**Background**

A maker of portable welding tables sells tables with a perforated steel top. Welders need to hold tube, angle and plate down anywhere on that top, including places that a clamp hooked over the table's edge can't reach. We need a hold-down clamp that mounts in one of the table's holes and presses the work onto the top. It will be sold in sets of eight.

**Goals**

- Press with 1,000 N, and keep the force when the hand leaves.
- Work by one hand without tools. If the hand tightens it by twisting, 2 N m must be enough, and a strong user's 2.5 N m must break nothing.
- Press at least 55 mm from the centre of the hole.
- Take work from 0 to 100 mm high, and open by at least 40 mm without being reset.
- Rest wholly on a tube 25 mm wide, and sit flat on a face that slopes 5 degrees.
- Go on and off the sheet top by hand.

**Constraints**

- Holes are 16.0 to 16.2 mm in diameter, on a 50 mm grid. Clamps must fit in neighbouring holes.
- The usual top is steel sheet 3.5 to 4.3 mm thick. Some users have plate tops of up to 12 mm.
- Nothing may hang more than 15 mm below the underside of the top, so that the table still folds.
- Eight clamps weigh at most 4.2 kg.
- Use is indoors and dry, with weld spatter, grinding dust and gloved hands.
- Volume is 24,000 clamps a year.
- Works cost is at most 6 euros a clamp.

---

**What 1,000 N does at this reach**

The clamp pushes down on the work, so the work pushes up on the clamp, well to one side of the hole. The overturning moment governs more than the force does. I set the reach at 67 mm, because the post will lean back under load and lose some of it. That gives 1,000 N x 67 mm = 67 N m. A strong hand gives nearly twice the force, so I also check at 1,900 N.

**Holding on to a 4 mm sheet**

The simplest mounting is a plain bar that jams in the hole, as a bench holdfast does. Even at 55 mm reach and 4.3 mm sheet, its two contact edges would each carry 1,000 x 55 / 4.3 = 12.8 kN. That would bruise the holes.

Instead, the post has a 22 mm collar above the sheet and a nut below it. The collar's far edge presses down and the nut's near edge presses up, about 20 mm apart. With chamfers taken off, the nut's edge carries 1,000 x (67 + 10) / (10 + 10.1) = 3.8 kN.

A 15.8 mm spigot centres the post. It is 4.5 mm long, and the nut stops on its shoulder before it can grip a sheet of 4.3 mm or less. The nut therefore always spins off by hand. The price is looseness: on 3.5 mm sheet the post leans by 1.0 mm in 20.1 mm, or 2.8 degrees.

On thicker plate the nut grips the plate itself. The M12 x 1.25 stud ends flush with the nut, 11.5 mm below the shoulder, so nothing sticks out to catch. On 12 mm plate that leaves about 3 mm of full thread. The fine pitch makes this 2.4 turns.

**Covering 100 mm of height**

A fixed arm with a long screw would need 39 turns at 2.54 mm to cover 100 mm. A sliding arm covers the height in one movement and leaves the screw only the last part.

The arm must then lock on the post. A locking screw would add a piece and a second action. The load can do the job instead: it tilts the arm until the bore bites at two opposite edges. The bore is 20.9 mm long between its chamfers, so each edge carries 1,000 x 67 / 20.9 = 3.2 kN. The arm holds if friction exceeds 20.9 / (2 x 67) = 0.16. Smooth metal with a trace of oil may not give that, so the post has a diamond knurl 0.2 mm deep. I expect 0.4 or more from it, to be tested.

A longer bore would need more friction and a shorter one would load its edges harder. The 14 mm bore has 0.2 mm of play on the 13.8 mm post, enough to slide and swing freely when unloaded.

**Post: headed and hardened**

At the knurl's root, 13.4 mm, the bending stress is 67,000 / 236 = 284 MPa. The weakest place is the 10.3 mm undercut behind the stud's thread. With 3.8 kN acting 10.1 mm off the axis, it sees 361 MPa of bending and 46 MPa of tension, or 407 MPa. At 1,900 N that becomes about 770 MPa. This calls for a hardened steel: 23MnB4 at 38 HRC.

Turning from 22 mm bar would use about 570 g of steel for a 250 g post. Cold heading from wire wastes little, which serves the cost target. The collar and spigot take about 3.5 bar diameters of wire. Undercut, thread and knurl are rolled before hardening. Zinc plating is followed by baking, since steel this hard can turn brittle in the bath.

**Arm: a slice of extrusion**

The same arm in steel would weigh about 140 g rather than 48 g and would take eight clamps to about 4.6 kg. Aluminium it is. Common die-casting alloys yield at about 150 MPa, too little for the eye round the post, so I use 6061-T6 with 240 MPa.

An extruded section with two eyes and a slotted web, cut into 21.5 mm slices, needs only a cheap die. Facing, boring and tapping follow. The slot saves 20 g. At the start of its straight sides the two 4 mm rails see 51,000 / 616 = 83 MPa.

**Screw and grip**

The screw is 7/16-10 Acme, 11.1 mm across. It opens 40 mm in 16 turns, where M10 would take 27. Its lead angle is 4.7 degrees against a friction angle of nearly 9, so it keeps its force. With friction of 0.15, 1,000 N takes 1.2 N m in the thread and 0.15 N m at the tip.

A cross-bar would be easier to turn, but 100 N on a 40 mm lever gives 4 N m and about 3 kN, too much for the arm. A hollow three-sided grip in line with the screw limits the user to a bare hand's twist. It is 30.5 mm across the circle through its corners and 89 mm long, injection moulded in PA6-GF30 over the screw's shank.

The screw is turned from C45 bar, with thread, cone and ball made in one set-up.

**A pad that follows the work**

The pad is 22 mm across, so it lies wholly on a 25 mm tube. A 6.8 mm ball lets it tilt 12 degrees each way. Its lip is closed over the ball, which saves a retaining ring. C10C steel is soft enough to cold form and then to crimp.

**The nut under the table**

The nut is 40 mm across, which leaves 10 mm between neighbours on the 50 mm grid. It is turned from free-cutting steel. A 2 mm boss keeps its rim clear of the sheet for the fingers.

**Putting it together**

Nothing is bought in.

1. Mould the handle onto the screw.
2. Oil the thread and run the screw down through the arm; the ball passes through the tapped hole.
3. Grease the socket, fit the pad and close its lip.
4. Slide the arm onto the post.
5. Run on the nut.

**Check against the brief**

- **Force:** 1,000 N takes 1.35 N m oiled, or 1.65 N m at friction of 0.2. Met by calculation; the lead angle keeps the force, and tightening takes one hand and no tool. The arm's grip on the knurl is to be tested.
- **Strong user:** to be tested. The post's undercut sees about 770 MPa against a yield of about 1,000 MPa, but its 0.4 mm corners raise the stress locally, so the test must repeat the load. The arm's post eye, with 4 mm walls, is the weak spot: I estimate that it just reaches yield locally at 1,000 N and takes a set of about 0.2 mm at the screw after 1,900 N. If it cracks or the set keeps growing, those walls must be made thicker.
- **Reach:** met. It is 67 mm with the post upright, and about 61 mm on 100 mm work with the post leaning in 3.5 mm sheet.
- **Work height:** met, 0 to about 147 mm.
- **Opening:** not shown yet. I get about 41 mm on 100 mm work, which is the worst case, but that leaves out the bending of the sheet itself, and the open arm must hang on the knurl by its own weight. Both are to be tested on a 3.5 mm top; if the opening falls short, the screw needs more travel and the post more length, and if the arm slips, the knurl must be sharper. The screw travels 51 mm. Leaning and bending back under load take about 6 mm of that, and nearly 4 mm goes because the open clamp tips forward in 3.5 mm sheet. The post stands 159 mm above its collar to give the arm room for this: with 20 mm less, the arm would run out of post and the clamp would open by only about 23 mm on 100 mm work.
- **Pad:** met. It is 22 mm across, and lean and bending leave about 7 degrees of tilt for the work.
- **Hand fitting on sheet:** met. The 4.5 mm spigot keeps the nut 0.2 mm clear of even a 4.3 mm sheet.
- **Holes and grid:** met. The spigot has 0.2 to 0.4 mm of clearance. Neighbouring clamps fit as long as neither arm points at the other's post.
- **Plate to 12 mm:** to be tested. The post pries on the collar and pulls the nut with 7.7 times the clamping force. That puts 78 MPa of shear in the nut's thread, and 148 MPa at 1,900 N, against a shear yield of about 175 MPa.
- **Below the top:** met, about 13 mm at most, on 3.5 mm sheet with the post leaning.
- **Mass:** met, 3.8 kg for eight.
- **Spatter and dust:** to be tested. The steel is coated, but the arm's anodising isn't in the model yet, thread and knurl need brushing, and the plastic grip must stay away from the arc. Turning the grip and the nut in gloves is to be tried too.
- **Cost:** not costed. Before release, quotes for 24,000 a year must show that the volume can be supplied and that a clamp stays within 6 euros. The headed post, extruded arm and crimped pad serve it; the cut thread on the screw costs more than a rolled one.

One more limit: on 3 mm sheet the post would lean over 4 degrees and the screw may bind. The brief's tops start at 3.5 mm, so the clamp is sold for those. Its instructions say that a 3 mm top needs a 1 mm washer under the collar, with a 16 mm hole to pass the spigot; the washer isn't part of the set.

design.py (build123d, millimetres) builds the pieces and their assembly, and ends with product, the parts list, where each made piece names the folder of its shop programs. Its other words: bodies: what moves as one, the first standing still; joins: how the copies of a body hold; joints: a tree, each at 0 in the pose drawn; holds_by: the pair that keeps a setting, or hand, or load; stops: copies that meet at the end of a range; order: each copy with the way it comes from, and how far; show: about six seconds of the product at work; stands: false if it is held, hung or bolted down; mounted: what a wall, door or bench holds; set: formed after fitting; comes_out: pulls right out; carries: the load of its use; yearly: how many are made in a year; spec: the ratings, loads, sizes and flows of such a product; lead: screwed in along its way.

FILE: design.py
from math import ceil, radians, tan

from build123d import *


# The clamp is for sheet tops of 3.5 to 4.3. There the nut stops on the spigot, so it always comes off by hand,
# and the post locks when the screw loads it. On thicker plate, to 12 at most, the nut grips the plate on fewer turns.

# Post: z = 0 at the spigot's shoulder
BORE_D = 14
POST_D, POST_L, POST_CHAMFER = BORE_D - 0.2, 159, 1.2  # long enough to open by 40 on work 100 high
COLLAR_D, COLLAR_H, COLLAR_CHAMFER = 22, 16.5, 1
SPIGOT_D, SPIGOT_L, SPIGOT_CHAMFER = 15.8, 4.5, 0.6  # 16 mm welding-table system
STUD_D, STUD_PITCH, STUD_CHAMFER = 12, 1.25, 0.6  # ISO 261 M12 x 1.25
UNDERCUT_D, UNDERCUT_L, UNDERCUT_R = 10.3, 2, 0.4  # takes the thread's run-out, so that the nut is threaded up to its face
FOOT_R, SPIGOT_R = 1, 0.3
COLLAR_TOP = SPIGOT_L + COLLAR_H
POST_TOP = COLLAR_TOP + POST_L
KNURL_FROM, KNURL_TO = COLLAR_TOP + 2, POST_TOP - POST_CHAMFER
DIAMONDS, DIAMOND_W, DIAMOND_H, DIAMOND_ROW = 20, 1.9, 3.3, 1.95  # rolled diamond knurl
DIAMOND_DEPTH = 0.2  # sunk between lands, on which the arm bears

# Thumb nut: z = 0 at its underside
NUT_D, NUT_T, NUT_CHAMFER = 40, 9.5, 0.8  # rim knurled DIN 82 RAA 0.8, drawn at its crests
BOSS_D, BOSS_H, BOSS_CHAMFER = 21, 2, 0.4
SINK_D, SINK_ANGLE = 12.2, 120  # leads the stud in
NUT_H = NUT_T + BOSS_H
STUD_L = NUT_H  # ends flush with the nut, on which the clamp stands

# Arm: z = 0 at its underside, on the post's axis
REACH, ARM_H = 67, 21.5
POST_EYE_D, SCREW_EYE_D, WEB_W, BLEND_R = 22, 18, 16, 6
SLOT_L, SLOT_W, SLOT_X = 45, 8, 34.5  # the slot runs right through
EDGE_BREAK, TAP_CHAMFER = 0.3, 0.6
SEAT_D, SEAT_L = 11.5, 6.5  # counterbore: the pad's bell stops on its mouth, with the lip clear of the thread

# Screw: z = 0 at the ball's centre
THREAD_D, ROOT_D, ROOT_W, THREAD_ANGLE = 11.1, 8, 0.85, 29  # 7/16-10 Acme, ASME B1.5 form
PITCH = 2.54
THREAD_FROM, THREAD_TO, THREAD_CHAMFER = 9.5, 65.5, 1.6
BALL_D, BALL_FLAT, NECK_R = 6.8, 0.15, 1.5  # the flat at the tip holds grease
CORE_D, CONE_ANGLE = 7.8, 15
HANDLE_Z = 70
SHANK_L, SHANK_CHAMFER = 20, 0.8  # knurled, inside the handle
SCREW_TOP = HANDLE_Z + SHANK_L

# Handle: z = 0 at the end of its neck
HANDLE_L, GRIP_D, GRIP_FLAT, GRIP_EDGE_R, WALL = 89, 30.5, 11.2, 1, 3
NECK_D, NECK_L, FLARE_L = 19.5, 14.5, 5.5
HOLLOW_Z = 18
GRIP_DRAFT, DRAFT = 0.6, 1

# Pad: z = 0 at its sole
PAD_D, PAD_H, FLANGE_T, PAD_EDGE_R = 22, 11.5, 2.3, 0.5
BELL_D, SEAT_Z, WAIST_D, WAIST_Z, LIP_D = 14.5, 6, 10.5, 8, 9
CUP_D, MOUTH_D, BALL_Z = 7, 6, 8.5

# Pose and travel
ARM_Z = 52
SCREW_DOWN = BALL_Z + HANDLE_Z - ARM_Z - ARM_H
SCREW_UP = ARM_Z + EDGE_BREAK - SEAT_Z
ARM_DOWN = ARM_Z - NUT_H - COLLAR_TOP - EDGE_BREAK  # the bore's edge lands on the radius above the collar
ARM_UP = NUT_H + POST_TOP - ARM_Z - ARM_H
PAD_TILT, CLAMP_FORCE = 12, 1000


def rims(piece, d):
    """The round edges of diameter d, lowest first."""
    return piece.edges().filter_by(GeomType.CIRCLE).filter_by(lambda e: abs(2 * e.radius - d) < 0.01).sort_by(Axis.Z)


def plain_post():
    """The post without its knurl."""
    with BuildPart() as post:
        for d, z, length in ((STUD_D, 0, -STUD_L), (SPIGOT_D, 0, SPIGOT_L), (COLLAR_D, SPIGOT_L, COLLAR_H), (POST_D, COLLAR_TOP, POST_L)):
            with BuildSketch(Plane.XY.offset(z)):
                Circle(d / 2)
            extrude(amount=length)
        chamfer(rims(post, COLLAR_D), COLLAR_CHAMFER)
        chamfer(rims(post, SPIGOT_D)[0], SPIGOT_CHAMFER)
        chamfer(rims(post, STUD_D)[0], STUD_CHAMFER)
        chamfer(rims(post, POST_D)[-1], POST_CHAMFER)
        fillet(rims(post, POST_D)[0], FOOT_R)
        fillet(rims(post, SPIGOT_D)[1], SPIGOT_R)
        with BuildSketch(Plane.XZ), Locations((UNDERCUT_D / 2, 0)):
            RectangleRounded(UNDERCUT_L, UNDERCUT_L, UNDERCUT_R, align=(Align.MIN, Align.MAX))
        revolve(axis=Axis.Z, mode=Mode.SUBTRACT)
    return post.part


def make_post():
    with BuildPart() as diamond:
        with BuildSketch(Plane.YZ.offset(POST_D / 2)) as mouth:
            Polygon((DIAMOND_W / 2, 0), (0, DIAMOND_H / 2), (-DIAMOND_W / 2, 0), (0, -DIAMOND_H / 2), align=None)
        loft([mouth.sketch.face(), Vertex(POST_D / 2 - DIAMOND_DEPTH, 0, 0)])
    with BuildPart() as post:
        add(plain_post())
        rows = range(1, int((KNURL_TO - KNURL_FROM) / DIAMOND_ROW))
        with Locations([Pos(Z=KNURL_FROM + k * DIAMOND_ROW) * Rot(Z=k * 180 / DIAMONDS) for k in rows]), PolarLocations(0, DIAMONDS):
            add(diamond.part, mode=Mode.SUBTRACT)
    return post.part


def make_thumb_nut():
    with BuildPart() as nut:
        for d, height in ((NUT_D, NUT_T), (BOSS_D, NUT_H)):
            with BuildSketch():
                Circle(d / 2)
            extrude(amount=height)
        chamfer(rims(nut, NUT_D), NUT_CHAMFER)
        chamfer(rims(nut, BOSS_D)[-1], BOSS_CHAMFER)
        fillet(rims(nut, BOSS_D)[0], BOSS_CHAMFER)
        with Locations(Pos(0, 0, NUT_H), Rot(180, 0, 0)):
            CounterSinkHole(STUD_D / 2, SINK_D / 2, counter_sink_angle=SINK_ANGLE)
    return nut.part


def arm_section():
    """Two eyes and a hollow web, as extruded."""
    with BuildSketch() as section:
        Circle(POST_EYE_D / 2)
        with Locations((REACH, 0)):
            Circle(SCREW_EYE_D / 2)
        Rectangle(REACH, WEB_W, align=(Align.MIN, Align.CENTER))
        fillet(section.vertices().filter_by(lambda v: abs(v.Y) > 1), BLEND_R)
        with Locations((SLOT_X, 0)):
            SlotOverall(SLOT_L, SLOT_W, mode=Mode.SUBTRACT)
    return section.sketch


def make_arm():
    with BuildPart() as arm:
        extrude(arm_section(), ARM_H)
        Hole(BORE_D / 2)
        with Locations(Pos(REACH, 0) * Rot(180, 0, 0)):
            CounterBoreHole(THREAD_D / 2, SEAT_D / 2, SEAT_L)  # tapped for the screw
        chamfer([*rims(arm, BORE_D), rims(arm, SEAT_D)[0]], EDGE_BREAK)
        chamfer(rims(arm, THREAD_D)[-1], TAP_CHAMFER)
    return arm.part


def screw_section():
    """Half of the screw before it is threaded: x is the radius, y runs along the axis."""
    r, core = THREAD_D / 2, CORE_D / 2
    with BuildSketch() as section:
        Polygon((0, 0), (core - THREAD_FROM * tan(radians(CONE_ANGLE)), 0), (core, THREAD_FROM),
                (r, THREAD_FROM + THREAD_CHAMFER), (r, THREAD_TO - THREAD_CHAMFER), (core, THREAD_TO),
                (core, HANDLE_Z), (r, HANDLE_Z), (r, SCREW_TOP - SHANK_CHAMFER),
                (r - SHANK_CHAMFER, SCREW_TOP), (0, SCREW_TOP), align=None)
        Circle(BALL_D / 2)
        split(bisect_by=Plane.YZ)
        split(bisect_by=Plane.ZX.offset(BALL_FLAT - BALL_D / 2))
        fillet(section.vertices().sort_by_distance((0, BALL_D / 2))[0], NECK_R)
    return section.sketch


def make_screw():
    start, depth = THREAD_FROM - PITCH / 2, PITCH * 0.7
    with BuildPart() as groove:
        with BuildLine():
            Helix(PITCH, PITCH, THREAD_D / 2)
        with BuildSketch(Plane.XZ):
            r, mouth = ROOT_D / 2, ROOT_W / 2 + depth * tan(radians(THREAD_ANGLE / 2))
            Polygon((r, -ROOT_W / 2), (r + depth, -mouth), (r + depth, mouth), (r, ROOT_W / 2), align=None)
        sweep(is_frenet=True)
    with BuildPart() as screw:
        revolve(Plane.XZ * screw_section(), Axis.Z)
        with Locations([(0, 0, start + k * PITCH) for k in range(ceil((THREAD_TO - start) / PITCH))]):
            add(groove.part, mode=Mode.SUBTRACT)
    return screw.part


def grip(inset, floor, draft):
    """A round grip with three flats and a flared foot, set in from the handle's outside."""
    r, flare_top = GRIP_D / 2 - inset, NECK_L + FLARE_L + inset / 2
    foot = r - (HANDLE_L - flare_top) * tan(radians(draft))
    with BuildPart() as body:
        with BuildSketch(Plane.XZ):
            Polygon((0, floor), (NECK_D / 2, floor), (foot, flare_top), (r, HANDLE_L), (0, HANDLE_L), align=None)
        revolve(axis=Axis.Z)
        with BuildSketch(Plane.XY.offset(HANDLE_L)):
            RegularPolygon(GRIP_FLAT - inset, 3, major_radius=False, rotation=60)
        extrude(amount=HANDLE_L, dir=(0, 0, -1), taper=draft, mode=Mode.INTERSECT)
        fillet(body.edges().filter_by(lambda e: e.length > HANDLE_L - NECK_L - 2 * FLARE_L), GRIP_EDGE_R)
    return body.part


def make_handle():
    with BuildPart() as handle:
        Cone(NECK_D / 2 - NECK_L * tan(radians(DRAFT)), NECK_D / 2, NECK_L, align=(Align.CENTER, Align.CENTER, Align.MIN))
        fillet(handle.edges().sort_by(Axis.Z)[0], GRIP_EDGE_R / 2)
        add(grip(0, NECK_L, GRIP_DRAFT))
        add(grip(WALL, HOLLOW_Z, DRAFT), mode=Mode.SUBTRACT)
        with BuildSketch(Plane.XY.offset(NECK_L)):  # boss over the socket
            Circle(THREAD_D / 2 + WALL)
        extrude(amount=SHANK_L + WALL - NECK_L, taper=DRAFT)
        with BuildSketch():
            Circle(THREAD_D / 2)
        extrude(amount=SHANK_L, mode=Mode.SUBTRACT)
        chamfer(rims(handle, THREAD_D)[-1], SHANK_CHAMFER)
    return handle.part


def pad_section(lip_d, mouth_d):
    """Half of the pad: x is the radius, y the height."""
    bell, waist = (BELL_D / 2, FLANGE_T), (WAIST_D / 2, WAIST_Z)
    with BuildSketch() as section:
        with BuildLine():
            Polyline(waist, (lip_d / 2, PAD_H), (0, PAD_H), (0, 0), (PAD_D / 2, 0), (PAD_D / 2, FLANGE_T), bell)
            ThreePointArc(bell, (SEAT_D / 2, SEAT_Z), waist)
        make_face()
        corners = section.vertices()
        fillet([*corners.group_by(Axis.X)[-1], corners.sort_by_distance((lip_d / 2, PAD_H))[0]], PAD_EDGE_R)
        with Locations((0, BALL_Z)):
            Circle(CUP_D / 2, mode=Mode.SUBTRACT)
            Rectangle(mouth_d, PAD_H, align=(Align.CENTER, Align.MIN), mode=Mode.SUBTRACT)
    return section.sketch


def make_pad(lip_d=LIP_D, mouth_d=MOUTH_D):
    """The lip is closed over the ball after fitting."""
    with BuildPart() as pad:
        revolve(Plane.XZ * pad_section(lip_d, mouth_d), Axis.Z)
    return pad.part


if __name__ == "__main__":
    assembly = Compound(children=[
        Location((0, 0, NUT_H)) * make_post(),  # Post-1
        Location((0, 0, 0)) * make_thumb_nut(),  # Thumb nut-1
        Location((0, 0, ARM_Z)) * make_arm(),  # Arm-1
        Location((REACH, 0, BALL_Z)) * make_screw(),  # Screw-1
        Location((REACH, 0, BALL_Z + HANDLE_Z)) * make_handle(),  # Handle-1
        Location((REACH, 0, 0)) * make_pad(),  # Pad-1
    ])

UP, DOWN = [0, 0, 1], [0, 0, -1]
product = {
    "name": "Welding table F clamp, 16 mm",
    "yearly": 24000,
    "pieces": {
        "Post": {"folder": "post", "material": "bolt steel 23MnB4", "finish": "zinc steel",
                 "threads": [{"male": True, "d": STUD_D, "pitch": STUD_PITCH, "from": [0, 0, -STUD_L], "to": [0, 0, -UNDERCUT_L]}]},
        "Thumb nut": {"folder": "thumb_nut", "material": "free-cutting steel 11SMnPb30", "finish": "zinc steel",
                      "threads": [{"male": False, "d": STUD_D, "pitch": STUD_PITCH, "from": [0, 0, 0], "to": [0, 0, NUT_H]}]},
        "Arm": {"folder": "arm", "material": "aluminium 6061-T6", "finish": "aluminium",
                "threads": [{"male": False, "d": THREAD_D, "pitch": PITCH, "from": [REACH, 0, SEAT_L], "to": [REACH, 0, ARM_H]}]},
        "Screw": {"folder": "screw", "material": "steel C45", "finish": "blackened steel",
                  "threads": [{"male": True, "d": THREAD_D, "pitch": PITCH, "from": [0, 0, THREAD_FROM], "to": [0, 0, THREAD_TO]}]},
        "Handle": {"folder": "handle", "material": "PA6-GF30", "finish": "black plastic"},
        "Pad": {"folder": "pad", "material": "cold-heading steel C10C", "finish": "nickel", "set": True},
    },
    "bodies": {"post": ["Post-1"], "nut": ["Thumb nut-1"], "arm": ["Arm-1"], "screw": ["Screw-1", "Handle-1"], "pad": ["Pad-1"]},
    "joins": [["Handle-1", "Screw-1", "overmould"]],
    "joints": [
        {"name": "nut", "type": "screw", "on": "post", "moves": "nut", "at": [0, 0, 0], "axis": UP, "pitch": STUD_PITCH,
         "range": [-360 * STUD_L / STUD_PITCH, 0], "comes_out": True},
        {"name": "arm", "type": "turn-slide", "on": "post", "moves": "arm", "at": [0, 0, ARM_Z], "axis": UP,
         "range": [-ARM_DOWN, ARM_UP], "comes_out": True, "holds_by": ["Arm-1", "Post-1"]},
        {"name": "screw", "type": "screw", "on": "arm", "moves": "screw", "at": [REACH, 0, ARM_Z], "axis": UP, "pitch": PITCH,
         "range": [-360 * SCREW_DOWN / PITCH, 360 * SCREW_UP / PITCH]},
        {"name": "pad", "type": "ball", "on": "screw", "moves": "pad", "at": [REACH, 0, BALL_Z], "axis": UP, "range": [-PAD_TILT, PAD_TILT]},
    ],
    "stops": [{"joint": "nut", "at": 0, "between": ["Thumb nut-1", "Post-1"]},
              {"joint": "arm.slide", "at": -ARM_DOWN, "between": ["Arm-1", "Post-1"]},
              {"joint": "screw", "at": -360 * SCREW_DOWN / PITCH, "between": ["Handle-1", "Arm-1"]},
              {"joint": "screw", "at": 360 * SCREW_UP / PITCH, "between": ["Pad-1", "Arm-1"]}],
    "order": [
        {"put": ["Post-1"]},
        {"group": "jaw", "steps": [
            {"put": ["Screw-1"]},
            {"put": ["Handle-1"], "from": UP, "travel": 30},  # moulded in place on the shank
            {"put": ["Arm-1"], "from": DOWN, "travel": SCREW_TOP, "lead": PITCH, "at": [REACH, 0, ARM_Z]},
            {"put": ["Pad-1"], "from": DOWN, "travel": 15}]},  # goes on open, then its lip is crimped
        {"put": ["@jaw"], "from": UP, "travel": POST_L},
        {"put": ["Thumb nut-1"], "from": DOWN, "travel": 20}],
    "show": [{"move": {"nut": -2160}, "seconds": 0.8},
             {"move": {"nut": 0, "arm.slide": 75, "arm.turn": 50, "screw": 3600}, "seconds": 1.6},
             {"move": {"arm.turn": 0, "pad.tilt": PAD_TILT}, "seconds": 0.8},
             {"move": {"arm.slide": 30}, "seconds": 0.8},
             {"move": {"screw": 0, "pad.tilt": 0}, "seconds": 2.2}],
    "stands": False,
    "mounted": ["Post-1"],  # loose in the table between collar and nut until the screw loads it
    "carries": [{"on": ["Pad-1"], "newtons": CLAMP_FORCE, "way": UP}],
    "spec": {"size": [98, NUT_D, NUT_H + POST_TOP], "grams": 480,
             "mates": [["Post-1", "weld bolt 16"]],
             "work": [{"drive": "screw", "by": "hand", "out": "screw", "travel": SCREW_UP + SCREW_DOWN, "newtons": CLAMP_FORCE}],
             "loads": [{"on": "Pad-1", "newtons": CLAMP_FORCE, "way": UP, "at": [REACH, 0, 0]},
                       {"joint": "screw", "newton_metres": 2.5}]},
}
